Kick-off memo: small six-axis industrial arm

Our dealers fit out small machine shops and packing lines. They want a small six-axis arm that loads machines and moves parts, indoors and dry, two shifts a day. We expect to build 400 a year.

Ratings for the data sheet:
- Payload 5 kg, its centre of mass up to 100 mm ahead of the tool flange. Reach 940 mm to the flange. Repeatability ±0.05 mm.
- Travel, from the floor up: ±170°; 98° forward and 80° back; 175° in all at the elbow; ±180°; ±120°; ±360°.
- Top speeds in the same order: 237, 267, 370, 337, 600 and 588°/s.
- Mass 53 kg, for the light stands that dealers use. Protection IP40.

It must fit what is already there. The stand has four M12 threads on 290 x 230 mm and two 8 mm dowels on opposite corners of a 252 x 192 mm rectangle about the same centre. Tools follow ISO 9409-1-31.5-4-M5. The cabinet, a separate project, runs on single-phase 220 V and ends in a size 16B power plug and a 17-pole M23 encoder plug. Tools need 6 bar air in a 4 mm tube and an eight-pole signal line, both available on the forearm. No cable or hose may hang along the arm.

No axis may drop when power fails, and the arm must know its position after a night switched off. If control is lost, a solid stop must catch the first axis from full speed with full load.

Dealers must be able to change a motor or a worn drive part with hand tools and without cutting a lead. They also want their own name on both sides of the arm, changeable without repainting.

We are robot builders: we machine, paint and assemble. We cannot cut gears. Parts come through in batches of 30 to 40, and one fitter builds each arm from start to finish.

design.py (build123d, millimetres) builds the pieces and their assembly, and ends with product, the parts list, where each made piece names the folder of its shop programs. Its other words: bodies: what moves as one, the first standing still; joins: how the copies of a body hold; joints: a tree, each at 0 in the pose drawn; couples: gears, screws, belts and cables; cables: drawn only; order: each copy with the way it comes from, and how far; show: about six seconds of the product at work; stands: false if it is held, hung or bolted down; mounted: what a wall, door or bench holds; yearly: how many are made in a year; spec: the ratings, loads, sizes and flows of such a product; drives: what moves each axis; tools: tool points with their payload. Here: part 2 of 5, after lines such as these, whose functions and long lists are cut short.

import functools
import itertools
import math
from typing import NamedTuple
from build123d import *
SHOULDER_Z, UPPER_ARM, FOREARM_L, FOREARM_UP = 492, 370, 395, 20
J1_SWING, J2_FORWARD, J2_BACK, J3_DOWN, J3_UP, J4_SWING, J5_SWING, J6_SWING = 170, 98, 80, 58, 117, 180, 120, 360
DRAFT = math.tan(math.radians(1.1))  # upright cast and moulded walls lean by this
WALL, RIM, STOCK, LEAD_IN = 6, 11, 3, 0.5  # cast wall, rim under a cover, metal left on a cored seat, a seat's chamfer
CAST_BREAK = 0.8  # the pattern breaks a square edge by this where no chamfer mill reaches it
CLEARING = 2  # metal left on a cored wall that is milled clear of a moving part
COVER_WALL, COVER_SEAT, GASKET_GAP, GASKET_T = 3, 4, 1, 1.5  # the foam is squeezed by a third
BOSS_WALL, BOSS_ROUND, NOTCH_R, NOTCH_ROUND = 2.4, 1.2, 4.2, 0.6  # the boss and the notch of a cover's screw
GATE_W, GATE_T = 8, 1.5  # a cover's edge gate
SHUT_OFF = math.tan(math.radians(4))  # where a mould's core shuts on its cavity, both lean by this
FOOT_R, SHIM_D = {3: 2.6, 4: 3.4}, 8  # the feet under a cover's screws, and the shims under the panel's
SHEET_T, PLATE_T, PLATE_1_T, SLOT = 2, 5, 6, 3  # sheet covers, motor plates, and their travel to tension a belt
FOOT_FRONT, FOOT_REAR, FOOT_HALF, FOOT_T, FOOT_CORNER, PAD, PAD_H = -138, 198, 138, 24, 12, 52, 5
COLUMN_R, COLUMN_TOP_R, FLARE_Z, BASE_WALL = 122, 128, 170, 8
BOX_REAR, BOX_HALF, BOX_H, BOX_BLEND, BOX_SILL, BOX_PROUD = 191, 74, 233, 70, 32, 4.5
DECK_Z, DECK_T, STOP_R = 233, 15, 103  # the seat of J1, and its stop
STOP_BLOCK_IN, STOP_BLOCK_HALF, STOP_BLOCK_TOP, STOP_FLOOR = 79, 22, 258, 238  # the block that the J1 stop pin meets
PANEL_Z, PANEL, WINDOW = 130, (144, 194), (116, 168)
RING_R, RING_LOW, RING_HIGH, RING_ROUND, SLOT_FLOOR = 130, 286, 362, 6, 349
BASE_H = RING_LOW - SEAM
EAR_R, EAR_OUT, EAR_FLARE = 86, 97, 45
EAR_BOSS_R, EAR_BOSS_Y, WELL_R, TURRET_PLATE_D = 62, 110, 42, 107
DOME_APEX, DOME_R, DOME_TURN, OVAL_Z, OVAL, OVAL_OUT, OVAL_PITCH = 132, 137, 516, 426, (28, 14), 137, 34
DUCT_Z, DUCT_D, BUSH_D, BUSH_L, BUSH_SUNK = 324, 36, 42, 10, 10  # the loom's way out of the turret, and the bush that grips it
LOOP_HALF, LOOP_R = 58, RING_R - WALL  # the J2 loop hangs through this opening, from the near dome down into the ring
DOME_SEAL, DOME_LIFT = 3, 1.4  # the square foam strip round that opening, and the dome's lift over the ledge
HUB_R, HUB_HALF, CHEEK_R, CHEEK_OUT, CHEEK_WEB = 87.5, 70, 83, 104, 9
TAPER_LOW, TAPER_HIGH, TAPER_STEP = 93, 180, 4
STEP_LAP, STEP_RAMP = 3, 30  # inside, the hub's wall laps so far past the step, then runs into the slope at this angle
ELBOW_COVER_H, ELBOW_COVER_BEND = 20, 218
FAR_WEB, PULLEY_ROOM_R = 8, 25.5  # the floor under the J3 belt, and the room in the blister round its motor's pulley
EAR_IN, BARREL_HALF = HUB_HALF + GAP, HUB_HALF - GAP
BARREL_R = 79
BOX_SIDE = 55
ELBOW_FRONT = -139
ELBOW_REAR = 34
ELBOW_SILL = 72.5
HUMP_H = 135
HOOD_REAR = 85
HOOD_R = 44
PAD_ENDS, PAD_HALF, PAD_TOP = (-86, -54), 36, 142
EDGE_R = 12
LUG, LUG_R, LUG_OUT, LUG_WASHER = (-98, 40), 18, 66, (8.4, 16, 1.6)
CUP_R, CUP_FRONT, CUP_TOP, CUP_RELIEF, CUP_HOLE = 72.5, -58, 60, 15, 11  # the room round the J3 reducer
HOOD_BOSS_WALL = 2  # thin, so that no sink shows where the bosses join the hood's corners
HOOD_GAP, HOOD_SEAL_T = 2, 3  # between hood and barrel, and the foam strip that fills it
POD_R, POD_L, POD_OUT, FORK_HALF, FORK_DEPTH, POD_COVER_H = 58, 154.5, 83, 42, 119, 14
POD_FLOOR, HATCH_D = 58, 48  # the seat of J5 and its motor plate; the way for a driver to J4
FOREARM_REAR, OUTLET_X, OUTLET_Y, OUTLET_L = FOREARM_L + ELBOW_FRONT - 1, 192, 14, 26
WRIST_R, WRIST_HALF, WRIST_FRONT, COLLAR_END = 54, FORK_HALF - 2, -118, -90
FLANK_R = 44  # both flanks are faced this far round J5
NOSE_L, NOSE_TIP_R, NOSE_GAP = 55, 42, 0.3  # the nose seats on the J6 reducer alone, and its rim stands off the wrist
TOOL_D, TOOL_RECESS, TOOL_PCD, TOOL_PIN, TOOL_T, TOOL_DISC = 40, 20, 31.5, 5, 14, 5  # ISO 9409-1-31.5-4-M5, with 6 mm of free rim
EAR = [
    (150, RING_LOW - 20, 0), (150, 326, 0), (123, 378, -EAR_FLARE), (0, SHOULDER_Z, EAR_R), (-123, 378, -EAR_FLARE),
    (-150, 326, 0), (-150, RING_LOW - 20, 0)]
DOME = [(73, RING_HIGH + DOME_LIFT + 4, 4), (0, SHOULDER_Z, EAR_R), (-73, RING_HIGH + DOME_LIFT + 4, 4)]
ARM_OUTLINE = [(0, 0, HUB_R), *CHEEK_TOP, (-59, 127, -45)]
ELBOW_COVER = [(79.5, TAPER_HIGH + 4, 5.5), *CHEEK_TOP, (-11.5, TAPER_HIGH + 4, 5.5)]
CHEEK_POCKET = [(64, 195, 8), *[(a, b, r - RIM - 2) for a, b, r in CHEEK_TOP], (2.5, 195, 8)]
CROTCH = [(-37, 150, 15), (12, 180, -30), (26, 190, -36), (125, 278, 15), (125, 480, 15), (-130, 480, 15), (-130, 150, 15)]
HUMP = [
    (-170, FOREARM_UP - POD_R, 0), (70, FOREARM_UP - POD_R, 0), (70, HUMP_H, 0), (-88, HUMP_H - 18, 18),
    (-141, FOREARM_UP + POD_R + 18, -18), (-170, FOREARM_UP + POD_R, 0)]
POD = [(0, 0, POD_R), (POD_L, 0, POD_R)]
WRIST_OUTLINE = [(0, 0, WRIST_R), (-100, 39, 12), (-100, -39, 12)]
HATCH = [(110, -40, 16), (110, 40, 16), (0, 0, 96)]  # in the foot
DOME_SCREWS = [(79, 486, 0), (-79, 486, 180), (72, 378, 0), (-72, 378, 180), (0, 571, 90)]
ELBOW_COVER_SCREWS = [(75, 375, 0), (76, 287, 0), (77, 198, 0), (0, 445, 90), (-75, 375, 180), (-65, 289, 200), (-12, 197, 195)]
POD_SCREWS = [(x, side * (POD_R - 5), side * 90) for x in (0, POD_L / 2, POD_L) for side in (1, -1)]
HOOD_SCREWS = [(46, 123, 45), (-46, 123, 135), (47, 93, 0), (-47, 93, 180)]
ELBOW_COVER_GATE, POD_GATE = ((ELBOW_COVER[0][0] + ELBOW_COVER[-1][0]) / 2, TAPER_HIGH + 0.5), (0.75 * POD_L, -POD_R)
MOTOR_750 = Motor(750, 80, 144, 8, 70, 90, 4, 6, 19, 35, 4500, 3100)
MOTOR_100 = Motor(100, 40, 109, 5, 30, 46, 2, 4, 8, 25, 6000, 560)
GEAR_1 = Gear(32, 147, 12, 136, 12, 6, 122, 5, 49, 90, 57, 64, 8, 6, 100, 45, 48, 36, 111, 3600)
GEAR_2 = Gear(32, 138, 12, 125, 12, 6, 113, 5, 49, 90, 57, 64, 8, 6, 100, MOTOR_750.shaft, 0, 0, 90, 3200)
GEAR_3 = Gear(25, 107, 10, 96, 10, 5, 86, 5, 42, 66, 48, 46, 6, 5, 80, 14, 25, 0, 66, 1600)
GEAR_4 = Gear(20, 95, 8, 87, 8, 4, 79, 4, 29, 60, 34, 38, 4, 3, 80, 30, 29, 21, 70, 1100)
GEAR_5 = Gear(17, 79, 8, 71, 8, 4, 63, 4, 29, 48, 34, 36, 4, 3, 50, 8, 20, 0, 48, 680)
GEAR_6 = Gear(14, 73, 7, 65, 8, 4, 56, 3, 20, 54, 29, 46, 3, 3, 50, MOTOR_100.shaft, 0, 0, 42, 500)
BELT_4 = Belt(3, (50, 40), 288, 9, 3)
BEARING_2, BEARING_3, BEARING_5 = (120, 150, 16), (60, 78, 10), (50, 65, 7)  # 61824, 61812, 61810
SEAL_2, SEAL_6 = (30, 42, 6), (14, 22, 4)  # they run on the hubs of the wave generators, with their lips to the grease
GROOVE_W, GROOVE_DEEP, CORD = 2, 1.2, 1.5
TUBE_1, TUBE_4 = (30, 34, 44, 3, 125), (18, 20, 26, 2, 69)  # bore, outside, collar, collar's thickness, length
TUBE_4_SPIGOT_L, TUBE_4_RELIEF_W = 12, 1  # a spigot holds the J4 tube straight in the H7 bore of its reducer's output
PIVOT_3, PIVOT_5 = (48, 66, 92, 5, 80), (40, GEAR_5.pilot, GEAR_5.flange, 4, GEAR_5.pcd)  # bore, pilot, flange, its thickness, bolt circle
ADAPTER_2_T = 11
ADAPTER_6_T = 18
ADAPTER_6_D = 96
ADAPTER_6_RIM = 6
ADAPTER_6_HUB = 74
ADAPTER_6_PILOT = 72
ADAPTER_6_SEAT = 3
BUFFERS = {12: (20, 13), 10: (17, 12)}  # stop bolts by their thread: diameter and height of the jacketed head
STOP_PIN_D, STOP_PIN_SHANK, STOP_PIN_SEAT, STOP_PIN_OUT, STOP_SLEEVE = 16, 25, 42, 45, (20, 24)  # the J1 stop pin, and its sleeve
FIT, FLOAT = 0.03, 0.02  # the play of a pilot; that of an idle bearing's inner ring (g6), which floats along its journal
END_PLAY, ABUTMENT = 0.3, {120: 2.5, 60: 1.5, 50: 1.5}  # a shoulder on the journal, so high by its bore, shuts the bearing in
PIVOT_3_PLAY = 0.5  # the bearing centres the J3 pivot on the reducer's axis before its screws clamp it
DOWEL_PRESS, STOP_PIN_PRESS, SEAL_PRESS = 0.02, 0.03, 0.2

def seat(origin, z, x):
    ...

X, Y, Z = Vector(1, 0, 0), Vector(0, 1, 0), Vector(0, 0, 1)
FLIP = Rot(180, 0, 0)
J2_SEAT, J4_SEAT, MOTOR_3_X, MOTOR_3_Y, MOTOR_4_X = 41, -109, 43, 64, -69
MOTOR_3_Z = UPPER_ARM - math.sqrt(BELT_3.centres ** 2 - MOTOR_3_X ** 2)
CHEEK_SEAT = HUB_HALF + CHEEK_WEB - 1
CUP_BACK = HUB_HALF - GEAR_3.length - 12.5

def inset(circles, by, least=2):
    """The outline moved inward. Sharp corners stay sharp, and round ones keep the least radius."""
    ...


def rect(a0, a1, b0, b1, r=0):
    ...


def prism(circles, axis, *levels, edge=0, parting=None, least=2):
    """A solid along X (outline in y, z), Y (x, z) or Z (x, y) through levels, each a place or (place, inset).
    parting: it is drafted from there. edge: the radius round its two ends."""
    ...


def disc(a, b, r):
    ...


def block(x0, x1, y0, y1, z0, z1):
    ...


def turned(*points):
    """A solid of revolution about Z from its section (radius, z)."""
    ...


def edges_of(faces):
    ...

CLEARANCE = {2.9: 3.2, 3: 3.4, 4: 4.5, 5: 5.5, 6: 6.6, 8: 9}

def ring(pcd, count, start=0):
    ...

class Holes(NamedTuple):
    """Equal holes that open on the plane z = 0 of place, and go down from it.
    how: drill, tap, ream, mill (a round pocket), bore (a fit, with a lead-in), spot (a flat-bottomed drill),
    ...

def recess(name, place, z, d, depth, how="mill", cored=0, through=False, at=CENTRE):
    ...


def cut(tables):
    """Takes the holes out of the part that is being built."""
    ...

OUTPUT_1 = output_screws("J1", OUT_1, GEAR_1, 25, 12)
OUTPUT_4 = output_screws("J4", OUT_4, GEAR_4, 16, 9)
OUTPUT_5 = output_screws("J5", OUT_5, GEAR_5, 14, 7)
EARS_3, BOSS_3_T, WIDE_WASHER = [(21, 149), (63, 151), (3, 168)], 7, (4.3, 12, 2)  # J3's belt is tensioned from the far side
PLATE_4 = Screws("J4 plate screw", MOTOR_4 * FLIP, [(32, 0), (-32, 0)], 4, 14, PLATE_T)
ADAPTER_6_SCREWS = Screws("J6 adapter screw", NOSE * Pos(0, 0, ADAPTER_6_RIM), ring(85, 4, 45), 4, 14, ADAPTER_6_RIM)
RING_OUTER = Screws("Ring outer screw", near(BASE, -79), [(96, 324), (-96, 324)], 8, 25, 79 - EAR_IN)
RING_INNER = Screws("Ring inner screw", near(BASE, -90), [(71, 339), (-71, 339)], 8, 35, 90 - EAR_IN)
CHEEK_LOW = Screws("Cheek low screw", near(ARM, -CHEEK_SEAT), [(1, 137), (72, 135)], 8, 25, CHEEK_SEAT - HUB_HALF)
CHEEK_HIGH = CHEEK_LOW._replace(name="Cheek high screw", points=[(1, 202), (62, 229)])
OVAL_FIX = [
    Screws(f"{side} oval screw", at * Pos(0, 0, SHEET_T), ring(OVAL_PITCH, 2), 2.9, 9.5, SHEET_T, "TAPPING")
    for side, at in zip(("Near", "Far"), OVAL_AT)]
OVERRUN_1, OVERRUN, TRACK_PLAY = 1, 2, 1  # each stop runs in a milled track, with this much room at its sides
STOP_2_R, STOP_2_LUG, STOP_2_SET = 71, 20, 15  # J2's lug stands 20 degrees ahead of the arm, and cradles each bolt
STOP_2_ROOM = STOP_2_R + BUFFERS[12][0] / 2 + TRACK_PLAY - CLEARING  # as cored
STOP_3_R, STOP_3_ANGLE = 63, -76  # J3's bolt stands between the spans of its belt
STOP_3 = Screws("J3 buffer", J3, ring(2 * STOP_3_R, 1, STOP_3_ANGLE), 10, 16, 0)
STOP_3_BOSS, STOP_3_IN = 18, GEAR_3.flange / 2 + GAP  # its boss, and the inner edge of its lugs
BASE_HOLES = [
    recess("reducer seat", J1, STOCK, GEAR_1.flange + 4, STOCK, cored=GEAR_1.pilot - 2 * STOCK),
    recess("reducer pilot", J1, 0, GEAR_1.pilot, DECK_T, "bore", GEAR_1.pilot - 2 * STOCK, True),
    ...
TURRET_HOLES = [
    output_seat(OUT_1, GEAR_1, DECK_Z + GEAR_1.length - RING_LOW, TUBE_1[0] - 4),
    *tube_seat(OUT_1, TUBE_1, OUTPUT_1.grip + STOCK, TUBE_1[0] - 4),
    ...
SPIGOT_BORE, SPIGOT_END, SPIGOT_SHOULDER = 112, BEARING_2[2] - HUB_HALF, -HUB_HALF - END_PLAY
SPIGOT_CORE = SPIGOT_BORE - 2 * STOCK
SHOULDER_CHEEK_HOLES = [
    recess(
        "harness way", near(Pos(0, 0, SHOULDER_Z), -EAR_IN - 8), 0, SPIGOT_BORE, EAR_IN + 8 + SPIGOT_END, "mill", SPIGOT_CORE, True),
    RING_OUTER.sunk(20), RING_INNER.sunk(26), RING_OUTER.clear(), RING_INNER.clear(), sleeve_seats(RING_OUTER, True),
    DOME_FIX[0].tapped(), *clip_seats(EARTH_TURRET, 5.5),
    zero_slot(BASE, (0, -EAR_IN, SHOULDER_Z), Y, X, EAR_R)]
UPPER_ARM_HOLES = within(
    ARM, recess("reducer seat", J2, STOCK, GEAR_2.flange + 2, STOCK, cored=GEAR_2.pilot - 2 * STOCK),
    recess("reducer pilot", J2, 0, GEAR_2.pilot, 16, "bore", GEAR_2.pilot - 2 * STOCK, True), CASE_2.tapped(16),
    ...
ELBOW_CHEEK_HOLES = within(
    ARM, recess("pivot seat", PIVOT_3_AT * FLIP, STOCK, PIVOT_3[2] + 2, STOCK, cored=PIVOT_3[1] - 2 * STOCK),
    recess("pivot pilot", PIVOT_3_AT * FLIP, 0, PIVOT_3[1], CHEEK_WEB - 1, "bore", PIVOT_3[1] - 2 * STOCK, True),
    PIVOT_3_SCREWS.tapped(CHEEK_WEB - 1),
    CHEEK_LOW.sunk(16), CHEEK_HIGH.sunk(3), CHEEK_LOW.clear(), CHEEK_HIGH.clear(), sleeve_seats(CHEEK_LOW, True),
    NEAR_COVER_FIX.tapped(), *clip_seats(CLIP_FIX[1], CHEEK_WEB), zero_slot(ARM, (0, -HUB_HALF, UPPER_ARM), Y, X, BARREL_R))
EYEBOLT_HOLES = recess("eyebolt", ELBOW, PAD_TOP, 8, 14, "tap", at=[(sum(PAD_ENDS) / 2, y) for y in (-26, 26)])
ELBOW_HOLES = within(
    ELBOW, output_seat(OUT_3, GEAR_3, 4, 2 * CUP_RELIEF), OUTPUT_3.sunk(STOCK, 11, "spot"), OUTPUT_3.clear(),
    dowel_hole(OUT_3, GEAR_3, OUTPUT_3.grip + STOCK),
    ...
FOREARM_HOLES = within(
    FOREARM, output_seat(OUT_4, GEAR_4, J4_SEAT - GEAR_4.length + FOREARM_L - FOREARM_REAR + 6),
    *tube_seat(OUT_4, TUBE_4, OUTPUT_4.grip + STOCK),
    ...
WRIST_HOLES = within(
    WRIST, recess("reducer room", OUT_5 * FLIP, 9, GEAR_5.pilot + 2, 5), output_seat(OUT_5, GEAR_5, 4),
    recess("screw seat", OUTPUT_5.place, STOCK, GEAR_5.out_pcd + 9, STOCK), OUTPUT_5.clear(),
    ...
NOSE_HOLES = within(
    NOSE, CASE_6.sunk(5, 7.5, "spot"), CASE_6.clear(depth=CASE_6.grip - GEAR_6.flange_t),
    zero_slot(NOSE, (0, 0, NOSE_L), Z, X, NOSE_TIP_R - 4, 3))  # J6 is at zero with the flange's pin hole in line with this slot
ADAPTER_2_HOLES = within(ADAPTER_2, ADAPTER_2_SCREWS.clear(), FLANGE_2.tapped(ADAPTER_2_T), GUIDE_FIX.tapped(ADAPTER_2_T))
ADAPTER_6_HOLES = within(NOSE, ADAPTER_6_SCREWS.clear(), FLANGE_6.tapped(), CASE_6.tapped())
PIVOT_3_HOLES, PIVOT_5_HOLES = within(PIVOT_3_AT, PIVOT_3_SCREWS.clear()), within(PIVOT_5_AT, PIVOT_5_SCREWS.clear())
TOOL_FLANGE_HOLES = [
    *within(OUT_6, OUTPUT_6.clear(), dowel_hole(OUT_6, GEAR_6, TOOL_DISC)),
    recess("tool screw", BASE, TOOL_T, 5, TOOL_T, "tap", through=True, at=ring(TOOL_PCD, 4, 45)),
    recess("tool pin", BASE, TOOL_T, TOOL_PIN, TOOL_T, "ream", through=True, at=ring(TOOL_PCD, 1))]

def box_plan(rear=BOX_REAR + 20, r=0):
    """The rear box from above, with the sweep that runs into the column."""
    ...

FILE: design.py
def column(wall, low):
    r, top = COLUMN_R - wall, COLUMN_TOP_R - wall
    with BuildSketch(Plane.XZ) as section:
        with BuildLine():
            Polyline((top, BASE_H), (top, BASE_H + 10), (0, BASE_H + 10), (0, low), (r, low), (r, FLARE_Z))
            TangentArc((r, FLARE_Z), (top, BASE_H), tangent=(0, 1))
        make_face()
    return Solid.revolve(section.sketch.face(), 360, Axis.Z)


@functools.cache
def base_skin(stock=0):
    crown = FOOT_HALF * DRAFT
    box = prism(box_plan(), Z, 10, BOX_H + 20) & prism(rect(-200, BOX_REAR + BOX_PROUD, -50, BOX_H + 1), Y, -150, 150, parting=0)
    with BuildPart() as skin:
        # foot, rear box, column, and the blend at its root
        add(prism(rect(FOOT_FRONT - crown, FOOT_REAR + crown, -20, FOOT_T + crown), Y, -FOOT_HALF, FOOT_HALF, parting=0))
        fillet([e for e in skin.edges() if abs(e.center().Y) > FOOT_HALF - 1 and abs(e.tangent_at().Z) > 0.9], FOOT_CORNER)
        fillet(
            [
                e for e in skin.edges()
                if e.bounding_box().min.Z > FOOT_T - 1 and abs(e.center().Y) > 1 and e.center().X < FOOT_REAR + 5],
            2)
        add(box.fillet(
            5,
            [e for e in box.edges() if e.bounding_box().min.Z > BOX_H - 5 and abs(e.center().Y) > 1 and e.center().X < BOX_REAR]))
        add(column(0, 10))
        add(turned(
            (0, 10), (COLUMN_R + 5, 10), (COLUMN_R + 5, FOOT_T), (COLUMN_R + 1, FOOT_T + 5), (COLUMN_R - 1, FOOT_T + 14),
            (0, FOOT_T + 14)))
        add([block(-200, 250, -200, 200, -40, -stock), block(-200, 250, -200, 200, BASE_H + stock, 400)], mode=Mode.SUBTRACT)
        on_foot = [e for e in skin.edges() if FOOT_T - 1 < e.bounding_box().min.Z and e.bounding_box().max.Z < FOOT_T + 3.5]
        fillet([e for e in on_foot if abs(e.center().Y) < FOOT_HALF - 8 and FOOT_FRONT + 5 < e.center().X < FOOT_REAR - 1], 3)
        # the blend between the box's top and the column
        fillet([e for e in skin.edges() if BOX_H < e.center().Z < BOX_H + 2 and 100 < e.center().X < COLUMN_R], 6)
        # the panel face, and the relief between the four pads
        if not stock:
            add(block(BOX_REAR, 250, -90, 90, BOX_SILL, 250), mode=Mode.SUBTRACT)
            add([
                block(FOOT_FRONT + PAD, FOOT_REAR - PAD, -200, 200, -1, PAD_H),
                block(-200, 250, PAD - FOOT_HALF, FOOT_HALF - PAD, -1, PAD_H)], mode=Mode.SUBTRACT)
    return skin.part


@functools.cache
def base_room():
    under = DECK_Z - BASE_WALL
    with BuildPart() as room:
        # under the deck, which thickens round the reducer
        add(column(BASE_WALL, FOOT_T) & block(-200, 200, -200, 200, 0, under))
        fillet(edges_of(room.faces().filter_by(Axis.Z)), 3)
        add(prism(inset(box_plan(BOX_REAR - 6, BASE_WALL + 4), BASE_WALL), Z, FOOT_T, under, edge=3.5))
        add(
            turned(
                (0, DECK_Z - DECK_T), (GEAR_1.flange / 2 + 1, DECK_Z - DECK_T), (GEAR_1.flange / 2 + 16, under + 1),
                (0, under + 1)),
            mode=Mode.SUBTRACT)
        # hatch in the foot, window for the panel, bore for the reducer
        add(prism(HATCH, Z, -10, FOOT_T + 5))
        add(prism(
            rect(-WINDOW[0] / 2, WINDOW[0] / 2, PANEL_Z - WINDOW[1] / 2, PANEL_Z + WINDOW[1] / 2, 6), X, BOX_REAR - 20,
            BOX_REAR + 10))
        add(prism(disc(0, 0, GEAR_1.pilot / 2 - STOCK), Z, under - 15, DECK_Z + 10))
        # the bowl over the deck, which follows the flare so that the wall is even up to the rim, with the block that stops J1
        stop = prism(rect(STOP_BLOCK_IN, COLUMN_TOP_R, -STOP_BLOCK_HALF, STOP_BLOCK_HALF, 6), Z, DECK_Z - 5, STOP_BLOCK_TOP, edge=2)
        bowl = (column(BASE_WALL, FOOT_T) & block(-200, 200, -200, 200, DECK_Z + STOCK, 400)) - stop
        add(bowl.fillet(3, bowl.faces().sort_by(Axis.Z)[0].edges()))
    return room.part


def casting(skin, room, holes):
    with BuildPart() as piece:
        add(skin)
        add(room, mode=Mode.SUBTRACT)
        cut(holes)
    return piece.part


def make_base():
    return casting(base_skin(), base_room(), BASE_HOLES)


@functools.cache
def shoulder_skin(stock=0):
    """The turret with both ears, before the slot for the arm."""
    with BuildPart() as skin:
        add(prism(EAR, Y, (-140, 1.3), -EAR_IN, EAR_IN, (140, 1.3)))
        add(prism(disc(0, 0, RING_R), Z, RING_LOW - stock, 600), mode=Mode.INTERSECT)
        # the ring's upper edge is rounded
        on_ring = [e for e in skin.edges() if abs(math.hypot(e.center().X, e.center().Y) - RING_R) < 0.01]
        fillet([e for e in on_ring if e.bounding_box().min.Z > RING_LOW + 20], RING_ROUND)
        # a ledge on each side, with its edge broken
        brim = RING_R - CAST_BREAK
        bevel = turned((brim + 5, RING_HIGH - 5), (brim + 5, RING_HIGH + 5), (brim - 5, RING_HIGH + 5))
        for side in (1, -1):
            beside = block(-140, 140, side * (EAR_OUT + stock), side * 150, RING_HIGH + stock / 2, 600)
            add([beside, bevel & beside.moved(Pos(0, 0, -10))], mode=Mode.SUBTRACT)
    return skin.part


def arm_slot(grow=0):
    slot = [
        (18.5 - EAR_IN, SLOT_FLOOR + 10, 10), (EAR_IN - 20, SLOT_FLOOR + 20, 20), (EAR_IN, 620, 0), (-120, 620, 0),
        (-120, SLOT_FLOOR + 13, 0), (8.5 - EAR_IN, SLOT_FLOOR + 13, 0)]
    return prism(slot, X, (-140, -grow - 140 * DRAFT), (0, -grow), (140, -grow - 140 * DRAFT))


@functools.cache
def turret_skin(stock=0):
    with BuildPart() as skin:
        add(shoulder_skin(stock))
        add([arm_slot(), block(-140, 140, -150, -EAR_IN - stock, 250, 600)], mode=Mode.SUBTRACT)
        # boss behind the seat of J2
        with Locations(seat((0, 0, SHOULDER_Z), Y, X)):
            add(turned(
                (0, EAR_OUT - 2), (EAR_BOSS_R, EAR_OUT - 2), (EAR_BOSS_R, EAR_OUT + 5), (EAR_BOSS_R - 20, EAR_BOSS_Y + 5),
                (0, EAR_BOSS_Y + 5)))
        add(block(-80, 80, EAR_BOSS_Y + stock, 130, 400, 600), mode=Mode.SUBTRACT)
    return skin.part


@functools.cache
def turret_room():
    floor = DECK_Z + GEAR_1.length + OUTPUT_1.grip + STOCK
    with BuildPart() as room:
        # hollow ring, open below
        add(prism(inset(EAR, BASE_WALL), Y, BASE_WALL - EAR_IN, 140))
        add(prism(disc(0, 0, RING_R - BASE_WALL), Z, RING_LOW - 10, RING_HIGH - BASE_WALL, edge=4), mode=Mode.INTERSECT)
        add(block(-140, 140, -140, EAR_IN + 4, SLOT_FLOOR - BASE_WALL - 1, 400), mode=Mode.SUBTRACT)
        # metal left for the hub, the cable duct, the cheek screws and the stop pin
        duct = prism([(0, DUCT_Z, BUSH_D / 2 + WALL), (0, 400, BUSH_D / 2 + WALL)], Y, -80, 0)
        add([prism(disc(0, 0, WELL_R + 13), Z, 270, 400), duct], mode=Mode.SUBTRACT)
        add([
            prism([(x, z, 10), (x, z + 30, 10)], Y, -80, -42)
            for x, z in RING_OUTER.points + RING_INNER.points], mode=Mode.SUBTRACT)
        add(prism([(-STOP_R, 0, STOP_PIN_SHANK), (-RING_R, 0, STOP_PIN_SHANK + 8)], Z, 270, 400), mode=Mode.SUBTRACT)
        add(prism(disc(-STOP_R, 0, STOP_PIN_SHANK / 2 - STOCK), Z, RING_LOW - 10, RING_LOW + STOP_PIN_SEAT - STOCK, edge=2))
        # well over the J1 screws, and the duct from it to the cheek
        add([
            prism(disc(0, 0, WELL_R), Z, floor, SLOT_FLOOR + 10, edge=2),
            prism(disc(0, 0, TUBE_1[0] / 2 - 2), Z, RING_LOW - 10, floor + 5)])
        add(prism(disc(0, DUCT_Z, DUCT_D / 2), Y, -EAR_IN - 10, 0))
        # room for the J2 reducer, and a pocket that lightens the ear
        add(prism(disc(0, SHOULDER_Z, GEAR_2.pilot / 2 + 3), Y, EAR_IN - 10, J2_SEAT + GEAR_2.length - 6, edge=2))
        add(prism(disc(0, SHOULDER_Z, GEAR_2.out_d / 2 - STOCK), Y, EAR_IN, J2_SEAT + GEAR_2.length - STOCK))
        add(prism(rect(-60, 60, RING_HIGH + 12, 422, 10), Y, EAR_IN + 9, EAR_OUT + 12, edge=4))
    return room.part


def make_turret():
    return casting(turret_skin(), turret_room(), TURRET_HOLES)


@functools.cache
def shoulder_cheek_skin(stock=0):
    with BuildPart() as skin:
        add(shoulder_skin(stock))
        add(block(-140, 140, -EAR_IN + stock, 150, 250, 600), mode=Mode.SUBTRACT)
        r, step = (BEARING_2[0] - FLOAT) / 2, ABUTMENT[BEARING_2[0]]
        tip = [(r + stock + 0.5, -EAR_IN - 1), (r + stock, SPIGOT_END + stock)] if stock else [
            (r + step, -EAR_IN - 1), (r + step, SPIGOT_SHOULDER), (r, SPIGOT_SHOULDER), (r, SPIGOT_END - LEAD_IN),
            (r - LEAD_IN, SPIGOT_END)]
        with Locations(seat((0, 0, SHOULDER_Z), Y, X)):
            add(turned((0, -EAR_IN - 1), *tip, (0, SPIGOT_END + stock)))
    return skin.part

@functools.cache
def shoulder_cheek_room():
    floor = -EAR_IN - 8
    with BuildPart() as room:
        # the room of the J2 loop: a pocket in the ring, open to that under the dome, and the spigot's bore
        add(prism(rect(-LOOP_HALF, LOOP_HALF, RING_LOW + 9, RING_HIGH - 9, 8), Y, -140, -EAR_IN + 10))
        add(prism(rect(-LOOP_HALF, LOOP_HALF, -140, floor, 3), Z, DUCT_Z, RING_HIGH + 22))
        add(prism(disc(0, 0, LOOP_R), Z, 280, 400), mode=Mode.INTERSECT)
        add(prism(inset(DOME, RIM + 1, 8), Y, -EAR_OUT - 12, floor, edge=3))
        add(prism(disc(0, SHOULDER_Z, SPIGOT_CORE / 2), Y, floor - 5, SPIGOT_END + 10))
    return room.part


def make_shoulder_cheek():
    return casting(shoulder_cheek_skin(), shoulder_cheek_room(), SHOULDER_CHEEK_HOLES)


def taper(wall=0, stock=0):
    """The upper arm from the front: it widens from the hub to the fork."""
    slope = (CHEEK_OUT - HUB_HALF - TAPER_STEP) / (TAPER_HIGH - TAPER_LOW)
    half = [
        (HUB_HALF + stock, -120), (HUB_HALF + stock, TAPER_LOW), (HUB_HALF + TAPER_STEP, TAPER_LOW),
        (CHEEK_OUT + stock, TAPER_HIGH + stock / slope), (CHEEK_OUT + stock, 500)]
    return prism([(a - wall, b, 0) for a, b in half] + [(wall - a, b, 0) for a, b in half[::-1]], X, -150, 150)


@functools.cache
def arm_skin(stock=0):
    """The upper arm with both cheeks, before the fork is opened."""
    with BuildPart() as skin:
        add(prism(ARM_OUTLINE, Y, -120, 120, parting=0))
        add(taper(stock=stock), mode=Mode.INTERSECT)
    return skin.part


def slope_edges(skin):
    """The square edges of the slope from hub to cheek: at the back, and over the step."""
    slopes = [f for f in skin.faces().filter_by(GeomType.PLANE) if -0.5 < f.normal_at().Z < -0.2 and abs(f.normal_at().Y) > 0.9]
    return [e for e in edges_of(slopes) if e.center().X > 0 and e.center().Z < TAPER_HIGH - 5]


@functools.cache
def upper_arm_skin(stock=0):
    fork = prism(CROTCH, Y, -130, HUB_HALF)
    with BuildPart() as skin:
        add(arm_skin(stock))
        add([
            fork.fillet(12, fork.faces().sort_by(Axis.Y)[-1].edges()),
            block(-150, 150, -150, -HUB_HALF - stock, -120, 500)], mode=Mode.SUBTRACT)
        fillet(slope_edges(skin), CAST_BREAK)
        # a blister on the far slope, over the J3 motor's pulley
        add(prism(disc(MOTOR_3_X, MOTOR_3_Z, PULLEY_ROOM_R + WALL), Y, CHEEK_OUT - 16, (CHEEK_OUT + stock, (16 + stock) * 2 * DRAFT)))
        if stock:
            add(prism(disc(0, UPPER_ARM, CUP_R), Y, HUB_HALF - stock, HUB_HALF + 1))
    return skin.part


def cheek_bosses(y0, y1):
    """Round the four screws of the elbow cheek, each tied to the nearest wall."""
    ties = ((-25, 0), (25, 0), (-20, 15), (10, 25))
    return [
        prism([(x, z, r), (x + a, z + b, r)], Y, y0, y1)
        for (x, z), (a, b), r in zip(CHEEK_LOW.points + CHEEK_HIGH.points, ties, (9, 9, 8, 8))]


def trunk_room(wall=WALL):
    """Inside the upper arm, from the hub to the crotch."""
    return (
        prism(inset(ARM_OUTLINE, wall), Y, -120, 120, parting=0)
        & taper(wall - 1)) - prism(inset(CROTCH, -wall + 0.5), Y, -130, 130)


def step_backing():
    """Metal behind the step on the far side, which carries the wall through at its full thickness"""
    inside, knee = HUB_HALF - WALL + 1, TAPER_LOW + STEP_LAP
    top = knee + (CHEEK_OUT - inside) / math.tan(math.radians(STEP_RAMP))
    return prism([(inside, TAPER_LOW, 0), (CHEEK_OUT, TAPER_LOW, 0), (CHEEK_OUT, top, 0), (inside, knee, 0)], X, -100, 100)


@functools.cache
def upper_arm_room():
    wall_y, trunk = J2_SEAT - 16, trunk_room()
    with BuildPart() as room:
        add(trunk)
        # metal left for the reducer's wall and the idle bearing
        add([
            prism(disc(0, 0, HUB_R), Y, wall_y, 130), prism(disc(0, 0, BEARING_2[1] / 2 + 9), Y, -130, SPIGOT_END + 5),
            block(-100, 100, -130, WALL - HUB_HALF, -100, TAPER_LOW + 8)], mode=Mode.SUBTRACT)
        add([block(-100, 100, -130, -HUB_HALF + 2, 0, 300), step_backing()], mode=Mode.SUBTRACT)
        # window under the loose cheek, by which the J3 motor goes in
        add(
            prism(inset(ARM_OUTLINE, WALL + 1.5), Y, -HUB_HALF - 10, -HUB_HALF + 5)
            & block(-50, 100, -130, 0, TAPER_LOW + 8, 260) - prism(inset(CROTCH, -WALL + 0.5), Y, -130, 130))
        # bosses for the cheek and the J3 motor plate
        add([*cheek_bosses(-100, -43), block(68, 100, HUB_HALF + FAR_WEB, 130, TAPER_HIGH - 4, 300)], mode=Mode.SUBTRACT)
        seat_y = MOTOR_3_Y + PLATE_T
        add([
            prism(disc(x, z, 7), Y, seat_y - STOCK + 0.5, (seat_y + 1, -0.2), (seat_y + 5, -4.5), (110, -5.5))
            for x, z in EARS_3], mode=Mode.SUBTRACT)
        add(prism([(*EARS_3[2], 12.8), (EARS_3[2][0] - 25, EARS_3[2][1], 12.8)], Y, seat_y + 6, 110), mode=Mode.SUBTRACT)
        # cored seats of J2, the reducer's room with the lug that stops J2, and the J3 belt's pocket
        add([
            prism(disc(0, 0, BEARING_2[1] / 2 - 4), Y, -HUB_HALF - 10, -40),
            prism(disc(0, 0, GEAR_2.pilot / 2 - STOCK), Y, wall_y - 5, J2_SEAT + 10)])
        lug = prism(rect(-15, 15, GEAR_2.flange / 2 + 2, 90), Y, J2_SEAT, HUB_HALF + 10).moved(Rot(0, -STOP_2_LUG, 0))
        flare = prism(disc(0, 0, STOP_2_ROOM), Y, (J2_SEAT + STOCK, 5), (J2_SEAT + STOCK + 2, 3), HUB_HALF - 14, HUB_HALF + 10)
        add(flare - lug)
        add([
            prism(CHEEK_POCKET, Y, HUB_HALF + FAR_WEB, CHEEK_OUT + 10, edge=2),
            prism(disc(0, UPPER_ARM, GEAR_3.pilot / 2 - STOCK), Y, HUB_HALF - 10, CHEEK_OUT - 10)])
        # pulley and belt stay 3 mm or more from every cored wall, however the motor is slid
        add(prism(disc(MOTOR_3_X, MOTOR_3_Z, PULLEY_ROOM_R), Y, HUB_HALF + 3, CHEEK_OUT - WALL + 1, edge=2))
        # boss for the bolt that stops J3
        x, z = STOP_3.points[0]
        add(prism(disc(x, UPPER_ARM + z, STOP_3.m + 1), Y, HUB_HALF, (HUB_HALF + STOP_3_BOSS, 1)), mode=Mode.SUBTRACT)
    return room.part


def make_upper_arm():
    return casting(upper_arm_skin(), upper_arm_room(), UPPER_ARM_HOLES)


@functools.cache
def elbow_cheek_skin(stock=0):
    with BuildPart() as skin:
        add(arm_skin(stock))
        add([
            block(-150, 150, -HUB_HALF + stock, 150, -120, 500),
            prism(rect(-150, 150, -120, TAPER_LOW + 0.5), Y, -150, -HUB_HALF + 5, parting=-HUB_HALF + 5)], mode=Mode.SUBTRACT)
        fillet(slope_edges(skin), CAST_BREAK)
    return skin.part


@functools.cache
def elbow_cheek_room():
    with BuildPart() as room:
        add(trunk_room(WALL + 1) & block(-50, 100, -130, -HUB_HALF + 10, TAPER_LOW + 20, 260))
        add([*cheek_bosses(-130, 0), block(60, 100, -130, 0, TAPER_HIGH - 4, 300)], mode=Mode.SUBTRACT)
        add([
            prism(CHEEK_POCKET, Y, -CHEEK_OUT - 10, -HUB_HALF - CHEEK_WEB - 1, edge=2),
            prism(disc(0, UPPER_ARM, PIVOT_3[1] / 2 - STOCK), Y, -CHEEK_OUT + 10, -HUB_HALF + 10)])
    return room.part


def make_elbow_cheek():
    return casting(elbow_cheek_skin(), elbow_cheek_room(), ELBOW_CHEEK_HOLES)


@functools.cache
def elbow_skin(stock=0):
    with BuildPart() as skin:
        # box with its hump and the pad on top
        add(prism(HUMP, Y, -BOX_SIDE, BOX_SIDE, parting=0))
        fillet([e for e in edges_of(skin.faces().filter_by(Axis.Y)) if abs(e.tangent_at().Z) < 0.99], EDGE_R)
        add(prism(rect(ELBOW_FRONT - 4, ELBOW_REAR + 3.5, -100, 150), Y, -80, 80, parting=0), mode=Mode.INTERSECT)
        add(prism(rect(*PAD_ENDS, HUMP_H - 10, PAD_TOP, 4), Y, -PAD_HALF, PAD_HALF, parting=0, edge=3))
        if not stock:
            add([
                block(-200, ELBOW_FRONT, -80, 80, -100, 150),
                block(ELBOW_REAR, 80, -80, 80, ELBOW_SILL, 150)], mode=Mode.SUBTRACT)
        # barrel round J3, and a lug on each side
        add(prism(disc(0, 0, BARREL_R), Y, -BARREL_HALF - stock, BARREL_HALF + stock, parting=0))
        add(prism([(*LUG, LUG_R), (-50, 19, LUG_R + 6)], Y, -LUG_OUT, LUG_OUT, parting=0, edge=4))
        fillet(
            [
                e for e in edges_of(skin.faces().filter_by(Axis.Y))
                if abs(abs(e.center().Y) - BOX_SIDE) < 0.01 and -125 < e.center().X < -70 and 5 < e.center().Z < 60],
            3)
    return skin.part


def stop_3_lug(angle):
    """In the elbow's cup, as cast: once milled, it meets the J3 stop bolt when the forearm stands so far above square"""
    flanks = sorted(math.copysign(by, angle) for by in (BUFFERS[STOP_3.m][0] / 2 - CLEARING, 2 * BUFFERS[STOP_3.m][0]))
    lug = prism(rect(STOP_3_IN - CLEARING, CUP_R + 10, *flanks, 2), Y, BARREL_HALF - 20, BARREL_HALF + 15)
    return lug.moved(Rot(0, -STOP_3_ANGLE - angle, 0))


@functools.cache
def elbow_room():
    floor, wall_x = HUB_HALF - GEAR_3.length, J4_SEAT + 12
    with BuildPart() as room:
        # inside the box and the barrel
        add(prism(inset(HUMP, WALL + 1), Y, WALL - BOX_SIDE, BOX_SIDE - WALL))
        fillet([e for e in edges_of(room.faces().filter_by(Axis.Y)) if abs(e.tangent_at().Z) < 0.99], EDGE_R - WALL)
        add(block(wall_x, ELBOW_REAR - 14, -80, 80, -100, 150), mode=Mode.INTERSECT)
        fillet(edges_of(room.faces().filter_by(Axis.X)), 2.5)
        add(prism(disc(0, 0, BARREL_R - WALL - 1), Y, WALL + 1 - BARREL_HALF, CUP_BACK + 10, edge=4))
        # metal left for the reducer's cup, the idle bearing, the J4 motor plate and the eyebolts
        add([
            prism(rect(CUP_FRONT - WALL, 100, -100, CUP_TOP + WALL, 12), Y, CUP_BACK, 80),
            prism(disc(0, 0, BEARING_3[1] / 2 + 7), Y, -80, BEARING_3[2] + 4 - BARREL_HALF)], mode=Mode.SUBTRACT)
        motor_z = FOREARM_UP + BELT_4.centres
        add([
            prism([(y, motor_z, 7), (2 * y, motor_z, 7)], X, wall_x - 5, MOTOR_4_X - PLATE_T + STOCK - 0.5)
            for y, _ in PLATE_4.points], mode=Mode.SUBTRACT)
        add([
            prism(disc(x, y, 10), Z, (PAD_TOP - 21, 2), PAD_TOP - 10) for x, y in EYEBOLT_HOLES.points], mode=Mode.SUBTRACT)
        # window under the hood, and the cored seats of J3 and J4
        add(prism(rect(-41.5, 41.5, ELBOW_SILL + 1.5, HUMP_H - 11, 6), X, ELBOW_REAR - 20, ELBOW_REAR + 10))
        add([
            prism(disc(0, 0, BEARING_3[1] / 2 - 3), Y, -BARREL_HALF - 10, -45), prism(disc(0, 0, CUP_HOLE), Y, 0, floor),
            prism(disc(0, 0, CUP_RELIEF), Y, floor - 5, floor + 10)])
        cup = prism(disc(0, 0, CUP_R - CLEARING), Y, floor + 4, BARREL_HALF + 12, edge=3)
        cup &= block(CUP_FRONT, 100, 0, 100, -100, CUP_TOP)
        add(cup.cut(stop_3_lug(J3_UP + OVERRUN), stop_3_lug(-J3_DOWN - OVERRUN)))
        add([
            prism(disc(0, FOREARM_UP, 49), X, ELBOW_FRONT - 12, J4_SEAT - STOCK, edge=4),
            prism(disc(0, FOREARM_UP, GEAR_4.pilot / 2 - STOCK), X, J4_SEAT - 10, wall_x + 5)])
    return room.part


def make_elbow_housing():
    return casting(elbow_skin(), elbow_room(), ELBOW_HOLES)


@functools.cache
def forearm_skin(stock=0):
    side = BOX_SIDE + 0.5 - (POD_R - EDGE_R) * DRAFT - EDGE_R
    section = [
        (BOX_SIDE - 9.5, 0, 10), (side, POD_R - EDGE_R, EDGE_R), (-side, POD_R - EDGE_R, EDGE_R), (9.5 - BOX_SIDE, 0, 10),
        (-side, EDGE_R - POD_R, EDGE_R), (side, EDGE_R - POD_R, EDGE_R)]
    with BuildPart() as skin:
        # shank, the two pods on it, and the fork between them
        add(prism(section, X, POD_L - 20, FOREARM_REAR + stock))
        add(prism(POD, Y, -POD_OUT - stock, POD_OUT + stock))
        fillet([e for e in skin.edges(Select.NEW) if e.geom_type != GeomType.LINE and e.bounding_box().min.X > POD_L - 1], 4)
        add(
            prism(rect(-100, FORK_DEPTH, -FORK_HALF, FORK_HALF, 8), Z, (-70, -70 * DRAFT), 0, (70, -70 * DRAFT)),
            mode=Mode.SUBTRACT)
    return skin.part


@functools.cache
def forearm_room():
    pocket, floor, inside = inset(POD, RIM - 1), FORK_HALF + WALL + 2, FORK_DEPTH + WALL + 2
    with BuildPart() as room:
        # a pocket under each cover, with a raised seat round J5
        add([prism(pocket, Y, floor, POD_OUT + 12, edge=3), prism(pocket, Y, -POD_OUT - 12, -floor, edge=3)])
        add(prism(rect(-60, GEAR_5.flange / 2 + 4, -60, 60), Y, -POD_FLOOR - STOCK, POD_FLOOR + STOCK), mode=Mode.SUBTRACT)
        add(prism(disc(0, 0, GEAR_5.pilot / 2 - STOCK), Y, -POD_OUT, POD_OUT))
        # the shank's hollow, and the J5 motor's room with pads for its plate
        add(prism(
            rect(WALL + 1 - BOX_SIDE, BOX_SIDE - WALL - 1, WALL + 1 - POD_R, POD_R - WALL - 1, 8), X, inside,
            FOREARM_REAR - 3 - OUTPUT_4.grip - STOCK + 0.5, edge=4))
        add(prism([(POD_L, 0, POD_R - RIM - 1), (inside + 9, 38, 8), (inside + 9, -38, 8)], Y, -POD_FLOOR, POD_FLOOR))
        add([
            prism(rect(POD_L - 17, POD_L + 17, *sorted((way * 27, way * 60)), 5), Y, POD_FLOOR - 12, POD_FLOOR + STOCK - 0.5)
            for way in (1, -1)], mode=Mode.SUBTRACT)
    return room.part


def make_forearm():
    return casting(forearm_skin(), forearm_room(), FOREARM_HOLES)


def wrist_waist(wall=0):
    """The cone along which the body's corners run into the collar."""
    low, high = WRIST_R - 2 - wall, WRIST_R + 12 - wall
    return turned(
        (0, WRIST_FRONT), (low, WRIST_FRONT), (low, COLLAR_END - 18), (high, COLLAR_END + 30), (high, 70),
        (0, 70)).moved(seat((0, 0, 0), X, Y))


@functools.cache
def wrist_skin(stock=0):
    with BuildPart() as skin:
        add(prism(WRIST_OUTLINE, Y, -WRIST_HALF, WRIST_HALF, parting=0, edge=8))
        add(wrist_waist(), mode=Mode.INTERSECT)
        # the collar, which sweeps into the flanks
        with BuildSketch(Plane.XZ) as collar:
            Polygon(
                (WRIST_FRONT - stock, 0), (COLLAR_END + 20, 0), (COLLAR_END + 20, WRIST_HALF - 1),
                (COLLAR_END + 8, WRIST_HALF + 1), (COLLAR_END, WRIST_R), (WRIST_FRONT - stock, WRIST_R), align=None)
            fillet(collar.vertices().filter_by_position(Axis.X, COLLAR_END - 1, COLLAR_END + 9), 9)
        revolve(axis=Axis.X)
        if stock:
            add(prism(disc(0, 0, FLANK_R), Y, -WRIST_HALF - STOCK, WRIST_HALF + STOCK, parting=0))
    return skin.part


@functools.cache
def wrist_room():
    with BuildPart() as room:
        add(prism(inset(WRIST_OUTLINE, WALL + 0.5), Y, WALL - WRIST_HALF, WRIST_HALF - WALL, edge=4))
        add(wrist_waist(WALL + 0.5), mode=Mode.INTERSECT)
        # metal left for the seats of J5 and the screws of J6, and the cored openings
        wall = POD_FLOOR + GEAR_5.flange_t - GEAR_5.length - OUTPUT_5.grip - STOCK + 0.5
        add([
            prism(disc(0, 0, 38), Y, wall, 50), prism(disc(0, 0, 39), Y, -50, BEARING_5[2] + 4 - WRIST_HALF),
            *[prism(disc(*point, 6), X, WRIST_FRONT, WRIST_FRONT + 15) for point in ADAPTER_6_SCREWS.points]], mode=Mode.SUBTRACT)
        add([
            prism(disc(0, 0, BEARING_5[1] / 2 - 3), Y, -WRIST_HALF - 10, -20),
            prism(disc(0, 0, ADAPTER_6_PILOT / 2 - STOCK), X, WRIST_FRONT - 12, COLLAR_END)])
    return room.part


def make_wrist_body():
    return casting(wrist_skin(), wrist_room(), WRIST_HOLES)


# ======== Moulded covers, each with its rim on z = 0. Each is its outside less its room.


def notches(screws, wall, edge=0):
    """The notches that screw heads sit in; with a wall, the bosses round them."""
    out = []
    for a, b, angle in screws:
        r, (da, db) = NOTCH_R + wall, ring(30, 1, angle)[0]
        out.append(prism([(a, b, r), (a + da, b + db, r)], Z, (-5 if wall else COVER_SEAT, 0), (60, -60 * DRAFT), edge=edge))
    return out


def feet(screws, r):
    """The outlines that run from each screw out to the edge."""
    return [[(a, b, r), (a + da, b + db, r)] for a, b, angle in screws for da, db in ring(30, 1, angle)]


def shell(body, screws, m, foot=GASKET_GAP, rounded=False, gate=None, boss=BOSS_WALL):
    """A cover's outside and its room, from its body. Each screw clamps a foot, which sets the gasket's squeeze.
    rounded: so are the floors of its notches, and the corners between its bosses and its walls.
    gate: there the leaning wall has an upright land, on which the gate is cut off flush"""
    whole = body(0)
    with BuildPart() as outside:
        add(whole)
        if gate:
            with Locations(gate):
                Box(GATE_W + 2, COVER_WALL / 2, GATE_T + 1, align=(Align.CENTER, Align.MIN, Align.MIN))
        if foot:
            under = Solid.extrude(whole.faces().sort_by(Axis.Z)[0], -Z * foot)
            add([under & prism(pad, Z, -foot - 1, 1) for pad in feet(screws, FOOT_R[m])])
        add(notches(screws, 0, NOTCH_ROUND * rounded), mode=Mode.SUBTRACT)
        cut([Holes("screw", Pos(0, 0, COVER_SEAT), [s[:2] for s in screws], CLEARANCE[m], COVER_SEAT + foot)])
    with BuildPart() as room:
        add(body(COVER_WALL))
        add(notches(screws, boss), mode=Mode.SUBTRACT)
        if rounded:
            fillet([e for e in room.edges(Select.NEW) if e.bounding_box().max.Z > 0], BOSS_ROUND)
    return outside.part, room.part


def moulding(outside, room):
    with BuildPart() as piece:
        add(outside)
        add(room, mode=Mode.SUBTRACT)
    return piece.part


def dome_body(wall):
    """A slice of an upright cylinder that rounds over at the top, with the oval boss."""
    high, top = DOME_APEX - EAR_OUT - GASKET_GAP, SHOULDER_Z + EAR_R
    drop = high - 5
    turn_r = ((top - DOME_TURN) ** 2 + drop ** 2) / (2 * drop)
    with BuildPart() as body:
        with BuildSketch(Plane.XY.offset(high - DOME_R)):
            with BuildLine():
                crown = CenterArc((DOME_R - turn_r, DOME_TURN), turn_r - wall, 0, 80)
                Polyline(crown @ 1, (0, (crown @ 1).Y), (0, RING_HIGH - 10), (DOME_R - wall, RING_HIGH - 10), crown @ 0)
            make_face()
        revolve(axis=Axis((0, 0, high - DOME_R), Y))
        add(dome_sides(wall), mode=Mode.INTERSECT)
        # inside, the crown runs round into the sides, and the oval's floor into its wall
        if wall:
            fillet([e for e in body.edges(Select.NEW) if e.bounding_box().min.Z > 0], wall / 2)
        for z, grow in ((high - 12, 1.5), (OVAL_OUT - EAR_OUT - GASKET_GAP - wall, 1)):
            with BuildSketch(Plane.XY.offset(z)):
                with Locations((0, OVAL_Z)):
                    Ellipse(OVAL[0] + grow - wall, OVAL[1] + grow - wall)
        loft()
        if wall:
            fillet(body.faces().sort_by(Axis.Z)[-1].edges(), wall / 2)
    return body.part


def loop_way(grow=0):
    """The opening for the J2 loop, and so much larger, as the dome's floor sees it"""
    sides = prism(rect(-LOOP_HALF - grow, LOOP_HALF + grow, RING_HIGH - 10, RING_HIGH + 10), Z, -GASKET_GAP, (40, 40 * SHUT_OFF))
    return sides & prism(disc(0, -EAR_OUT - GASKET_GAP, LOOP_R + grow), Y, RING_HIGH - 20, RING_HIGH + 20)


def dome_sides(wall=0):
    return prism(DOME, Z, (-wall, wall + 0.5), (50, wall + 1.5))


@functools.cache
def dome_shell():
    outside, room = shell(dome_body, DOME_SCREWS, 4, rounded=True)
    room += loop_way(1)
    top = OVAL_OUT - EAR_OUT - GASKET_GAP
    points = [(a, OVAL_Z + b) for a, b in OVAL_FIX[0].points]
    pilots = Holes("tapping screw", Pos(0, 0, top), points, 2.3, 9)
    return outside.cut(*pilots.solids()), room.cut(*[prism(disc(a, b, 3.2), Z, (top - 11, 0), (top, -0.3)) for a, b in points])


def make_shoulder_dome():
    return moulding(*dome_shell())


def make_dome_seal():
    """A foam strip, stuck under the dome round its opening, which the turret's ledge squeezes by a quarter"""
    with BuildPart() as seal:
        add(loop_way(1.5 + DOME_SEAL) - loop_way(1.5))
        add(block(-100, 100, RING_HIGH - DOME_SEAL / 4, RING_HIGH + 5, 0, 50), mode=Mode.INTERSECT)
        add(dome_sides(), mode=Mode.SUBTRACT)
    return seal.part


def elbow_cover_body(wall):
    slope, lean = (ELBOW_COVER_H - 7) / (ELBOW_COVER_BEND - TAPER_HIGH), 0.25
    roof = [
        (TAPER_HIGH - 10, -5, 0), (500, -5, 0), (500, ELBOW_COVER_H - wall, 0),
        (ELBOW_COVER_BEND + 5, ELBOW_COVER_H - 30, 30 - wall), (TAPER_HIGH - 10, 7 - 10 * slope - wall * 1.06, 0)]
    with BuildPart() as body:
        add(prism(
            ELBOW_COVER, Z, (-wall, 2 + wall * (1 - lean)), (ELBOW_COVER_H + 2, 2 + wall + lean * (ELBOW_COVER_H + 2)),
            least=5.5 - wall))
        add(prism(roof, X, -100, 100), mode=Mode.INTERSECT)
        fillet(
            [
                e for e in body.edges()
                if e.bounding_box().min.Z > 2 and len(
                    [f for f in body.faces() if any(e.is_same(k) for k in f.edges()) and f.normal_at().Z > 0.8]) == 1],
            4 - wall)
    return body.part


@functools.cache
def near_cover_shell():
    return shell(elbow_cover_body, ELBOW_COVER_SCREWS, 4, gate=ELBOW_COVER_GATE)


@functools.cache
def far_cover_shell():
    return tuple(half.mirror(Plane.YZ) for half in near_cover_shell())


def make_near_elbow_cover():
    return moulding(*near_cover_shell())


def make_far_elbow_cover():
    return moulding(*far_cover_shell())


def forearm_cover_body(wall):
    with BuildPart() as body:
        add(prism(POD, Z, (-wall, wall), (POD_COVER_H - wall, wall + 1.5)))
        fillet(body.faces().sort_by(Axis.Z)[-1].edges(), 4.5 - wall)
    return body.part


@functools.cache
def forearm_cover_shell():
    return shell(forearm_cover_body, POD_SCREWS, 3, gate=POD_GATE)


def make_forearm_cover():
    return moulding(*forearm_cover_shell())


def hood_body(wall):
    """Across is x, up is y."""
    deep, low = HOOD_REAR - ELBOW_REAR, 18
    side = [
        (low, -20, 0), (HUMP_H, -20, 0), (HUMP_H - HOOD_R - 1, deep - HOOD_R, HOOD_R),
        (low + EDGE_R + 4, deep - EDGE_R - 2, EDGE_R + 2)]
    with BuildPart() as body:
        add(prism(inset(side, wall), X, -70, 70))
        add(
            prism(rect(wall - BOX_SIDE, BOX_SIDE - wall, -50, 200), Z, (-10, -10 * DRAFT), (deep + 10, (deep + 10) * DRAFT)),
            mode=Mode.INTERSECT)
        fillet([e for e in body.edges() if abs(e.center().X) > 40 and e.center().Z > -9], EDGE_R - wall)
        add(block(-80, 80, -50, 200, -50, -wall), mode=Mode.SUBTRACT)
    return body.part


def hood_seat(off):
    """The elbow's barrel, with its draft and so much larger, as the hood sees it."""
    return prism(disc(0, -ELBOW_REAR, BARREL_R + off), X, -70, 70, parting=0)


def hood_mouth():
    """Where the hood stands off the barrel, and off the sill of the elbow's rear face."""
    return hood_seat(HOOD_GAP) + prism(rect(-70, 70, 40, ELBOW_SILL + 0.7), Z, -1, (5, 6 * SHUT_OFF))


@functools.cache
def hood_shell():
    """The hood is open below, where a foam strip closes it on the elbow's barrel."""
    outside, room = shell(hood_body, HOOD_SCREWS, 4, 0, rounded=True, boss=HOOD_BOSS_WALL)
    return outside, room + hood_mouth()


def make_elbow_hood():
    return moulding(*hood_shell())


def make_hood_seal():
    """A foam strip, stuck along the hood's lower edge"""
    with BuildPart() as seal:
        add(hood_body(0) - hood_body(COVER_WALL))
        add(hood_mouth(), mode=Mode.INTERSECT)
        add([hood_seat(HOOD_GAP - HOOD_SEAL_T), block(-70, 70, 0, 100, -10, 2)], mode=Mode.SUBTRACT)
    return seal.part


# ======== Turned pieces, each along its own z, but for the nose


def lathe_piece(section, holes=()):
    with BuildPart() as piece:
        with BuildSketch(Plane.XZ):
            Polygon(*section, align=None)
        revolve(axis=Axis.Z)
        cut(holes)
    return piece.part


def corner(r, z, dr, dz, size=LEAD_IN):
    """A chamfered corner of a section, as two points: size away along dr, then size away along dz."""
    return [(r + dr * size, z), (r, z + dz * size)]


NOSE_ROOM, NOSE_SEAT, NOSE_ROUND = ADAPTER_6_RIM + 5, ADAPTER_6_T + GEAR_6.flange_t, 4
NOSE_OUTSIDE = [(WRIST_R, NOSE_GAP), (WRIST_R - 0.5, 10), (NOSE_TIP_R, NOSE_L)]
NOSE_INSIDE = [
    *corner(GEAR_6.pilot / 2, NOSE_L, 1, -1), (GEAR_6.pilot / 2, NOSE_SEAT), (ADAPTER_6_HUB / 2, NOSE_SEAT),
    *corner(ADAPTER_6_HUB / 2, NOSE_ROOM, 1, 1, 1)[::-1], (ADAPTER_6_D / 2 + 0.5, NOSE_ROOM),
    *corner(ADAPTER_6_D / 2 + 0.5, NOSE_GAP, 1, 1)[::-1]]


def make_nose():
    with BuildPart() as nose:
        with BuildSketch(Plane.XZ) as section:
            Polygon(*NOSE_OUTSIDE, *NOSE_INSIDE, align=None)
            fillet(section.vertices().group_by(Axis.Y)[-1].sort_by(Axis.X)[-1], NOSE_ROUND)
        revolve(axis=Axis.Z)
        cut(NOSE_HOLES)
    return nose.part


GROOVE_2, GROOVE_6 = ADAPTER_2_T + 1.2, 13.5
SPIGOT_2_R, SPIGOT_2_END = 41.17, ADAPTER_2_T + GEAR_2.spigot - 0.5  # it enters the reducer, and seals inside all screw holes


def groove(r, z):
    return [(r, z), (r - GROOVE_DEEP, z), (r - GROOVE_DEEP, z + GROOVE_W), (r, z + GROOVE_W)]


ADAPTER_2_R, ADAPTER_6_R, PILOT_6_R = (GEAR_2.pilot - 2 * FIT) / 2, (ADAPTER_6_HUB - 2 * FIT) / 2, (ADAPTER_6_PILOT - FIT) / 2

ADAPTER_2_SECTION = [
    *corner(ADAPTER_2_R, 0, -1, 1), *corner(ADAPTER_2_R, ADAPTER_2_T, -1, -1)[::-1], (SPIGOT_2_R, ADAPTER_2_T),
    *groove(SPIGOT_2_R, GROOVE_2),
    *corner(SPIGOT_2_R, SPIGOT_2_END, -1, -1)[::-1], (SPIGOT_2_R - 5, SPIGOT_2_END), (SPIGOT_2_R - 5, ADAPTER_2_T),
    (SEAL_2[1] / 2 - 3, ADAPTER_2_T), (SEAL_2[1] / 2 - 3, 3.5 + SEAL_2[2]),
    (SEAL_2[1] / 2, 3.5 + SEAL_2[2]), *corner(SEAL_2[1] / 2, 3.5, 1, 1)[::-1], (MOTOR_750.spigot / 2, 3.5),
    *corner(MOTOR_750.spigot / 2, 0, 1, 1)[::-1]]
ADAPTER_6_FLOOR = ADAPTER_6_T - GEAR_6.spigot - GROOVE_DEEP  # an O-ring lies on it, against the bore
SEAL_6_FLOOR = ADAPTER_6_SEAT + 2.5 + SEAL_6[2]
ADAPTER_6_SECTION = [
    *corner(PILOT_6_R, -3, -1, 1), (PILOT_6_R, 0), (ADAPTER_6_D / 2, 0), (ADAPTER_6_D / 2, ADAPTER_6_RIM),
    (ADAPTER_6_R, ADAPTER_6_RIM), *groove(ADAPTER_6_R, GROOVE_6), *corner(ADAPTER_6_R, ADAPTER_6_T, -1, -1)[::-1],
    *corner(GEAR_6.pilot / 2, ADAPTER_6_T, 1, -1), (GEAR_6.pilot / 2, ADAPTER_6_FLOOR), (SEAL_6[1] / 2 - 2, ADAPTER_6_FLOOR),
    (SEAL_6[1] / 2 - 2, SEAL_6_FLOOR), (SEAL_6[1] / 2, SEAL_6_FLOOR),
    *corner(SEAL_6[1] / 2, ADAPTER_6_SEAT + 2.5, 1, 1)[::-1], (MOTOR_100.spigot / 2, ADAPTER_6_SEAT + 2.5),
    *corner(MOTOR_100.spigot / 2, ADAPTER_6_SEAT, 1, 1)[::-1], (28, ADAPTER_6_SEAT), (28, -3)]
TOOL_SPIGOT, TOOL_SPIGOT_L, TOOL_GROOVE = 16, 7, -5  # the spigot's O-ring shuts the bore of the J6 output, inside all holes
TOOL_SPIGOT_R = (TOOL_SPIGOT - FIT) / 2
TOOL_FLANGE_SECTION = [
    (0, -TOOL_SPIGOT_L), *corner(TOOL_SPIGOT_R, -TOOL_SPIGOT_L, -1, 1), *groove(TOOL_SPIGOT_R, TOOL_GROOVE), (TOOL_SPIGOT_R, 0),
    (GEAR_6.out_d / 2, 0),
    *corner(GEAR_6.out_d / 2, TOOL_DISC, -1, -1)[::-1], ((TOOL_D - 0.02) / 2, TOOL_DISC),
    *corner((TOOL_D - 0.02) / 2, TOOL_T, -1, -1)[::-1], *corner(TOOL_RECESS / 2, TOOL_T, 1, -1), (TOOL_RECESS / 2, TOOL_T - 6),
    (0, TOOL_T - 6)]
SHANK_R, STOP_PIN_L = (STOP_PIN_SHANK + STOP_PIN_PRESS) / 2, STOP_PIN_SEAT + STOP_PIN_OUT
STOP_PIN_SECTION = [  # the thick shank spares the turret's bore when the pin folds below it
    (0, -STOP_PIN_L), *corner(STOP_PIN_D / 2, -STOP_PIN_L, -1, 1, 1), (STOP_PIN_D / 2, -STOP_PIN_SEAT - 2),
    (SHANK_R, 2.5 - STOP_PIN_SEAT), *corner(SHANK_R, 0, -1, -1, 1)[::-1], (0, 0)]
STOP_PIN_HOLES = [recess("thread for a puller", FLIP, STOP_PIN_L, 6, 9, "tap")]


def pivot_section(pivot, bearing, play, pilot_l, length):
    bore, pilot, flange, flange_t, _ = pivot
    r, journal, shoulder = (pilot - play) / 2, (bearing[0] - FLOAT) / 2, length - bearing[2] - END_PLAY
    return [
        *corner(flange / 2, -flange_t, -1, 1), (flange / 2, 0), (r, 0), *corner(r, pilot_l, -1, -1)[::-1],
        (journal + ABUTMENT[bearing[0]], pilot_l), (journal + ABUTMENT[bearing[0]], shoulder), (journal, shoulder),
        *corner(journal, length, -1, -1)[::-1], *corner(bore / 2, length, 1, -1, 1), *corner(bore / 2, -flange_t, 1, 1, 1)[::-1]]


def tube_section(sizes, spigot=()):
    bore, outside, collar, room, length = sizes
    collar_t = room - 0.1  # the collar is shut in, and must not hold the link off its reducer
    return [
        (outside / 2, collar_t - length), *(spigot or [(outside / 2, 0)]), (collar / 2 - 0.05, 0), (collar / 2 - 0.05, collar_t),
        *corner(bore / 2, collar_t, 1, -1, 1), *corner(bore / 2, collar_t - length, 1, 1)[::-1]]


TUBE_4_R, TUBE_4_SPIGOT_R = TUBE_4[1] / 2, (GEAR_4.hollow - FLOAT) / 2
TUBE_4_RELIEF = [(TUBE_4_SPIGOT_R, -TUBE_4_RELIEF_W), (TUBE_4_R, -TUBE_4_RELIEF_W), (TUBE_4_R, 0)]  # it lets the collar seat
TUBE_4_SECTION = tube_section(
    TUBE_4, [(TUBE_4_R, -TUBE_4_SPIGOT_L), (TUBE_4_SPIGOT_R, LEAD_IN - TUBE_4_SPIGOT_L), *TUBE_4_RELIEF, (TUBE_4_SPIGOT_R, 0)])
PIVOT_3_SECTION = pivot_section(PIVOT_3, BEARING_3, PIVOT_3_PLAY, CHEEK_SEAT - HUB_HALF, CHEEK_SEAT - BARREL_HALF + BEARING_3[2])
PIVOT_5_SECTION = pivot_section(PIVOT_5, BEARING_5, FIT, POD_FLOOR - FORK_HALF, POD_FLOOR - WRIST_HALF + BEARING_5[2])


def make_j2_adapter():
    return lathe_piece(ADAPTER_2_SECTION, ADAPTER_2_HOLES)


def make_j6_adapter():
    return lathe_piece(ADAPTER_6_SECTION, ADAPTER_6_HOLES)


def make_tool_flange():
    return lathe_piece(TOOL_FLANGE_SECTION, TOOL_FLANGE_HOLES)


def make_j1_stop_pin():
    return lathe_piece(STOP_PIN_SECTION, STOP_PIN_HOLES)


def make_j3_pivot():
    return lathe_piece(PIVOT_3_SECTION, PIVOT_3_HOLES)


def make_j5_pivot():
    return lathe_piece(PIVOT_5_SECTION, PIVOT_5_HOLES)


def make_j1_cable_tube():
    return lathe_piece(tube_section(TUBE_1))


def make_j4_cable_tube():
    return lathe_piece(TUBE_4_SECTION)
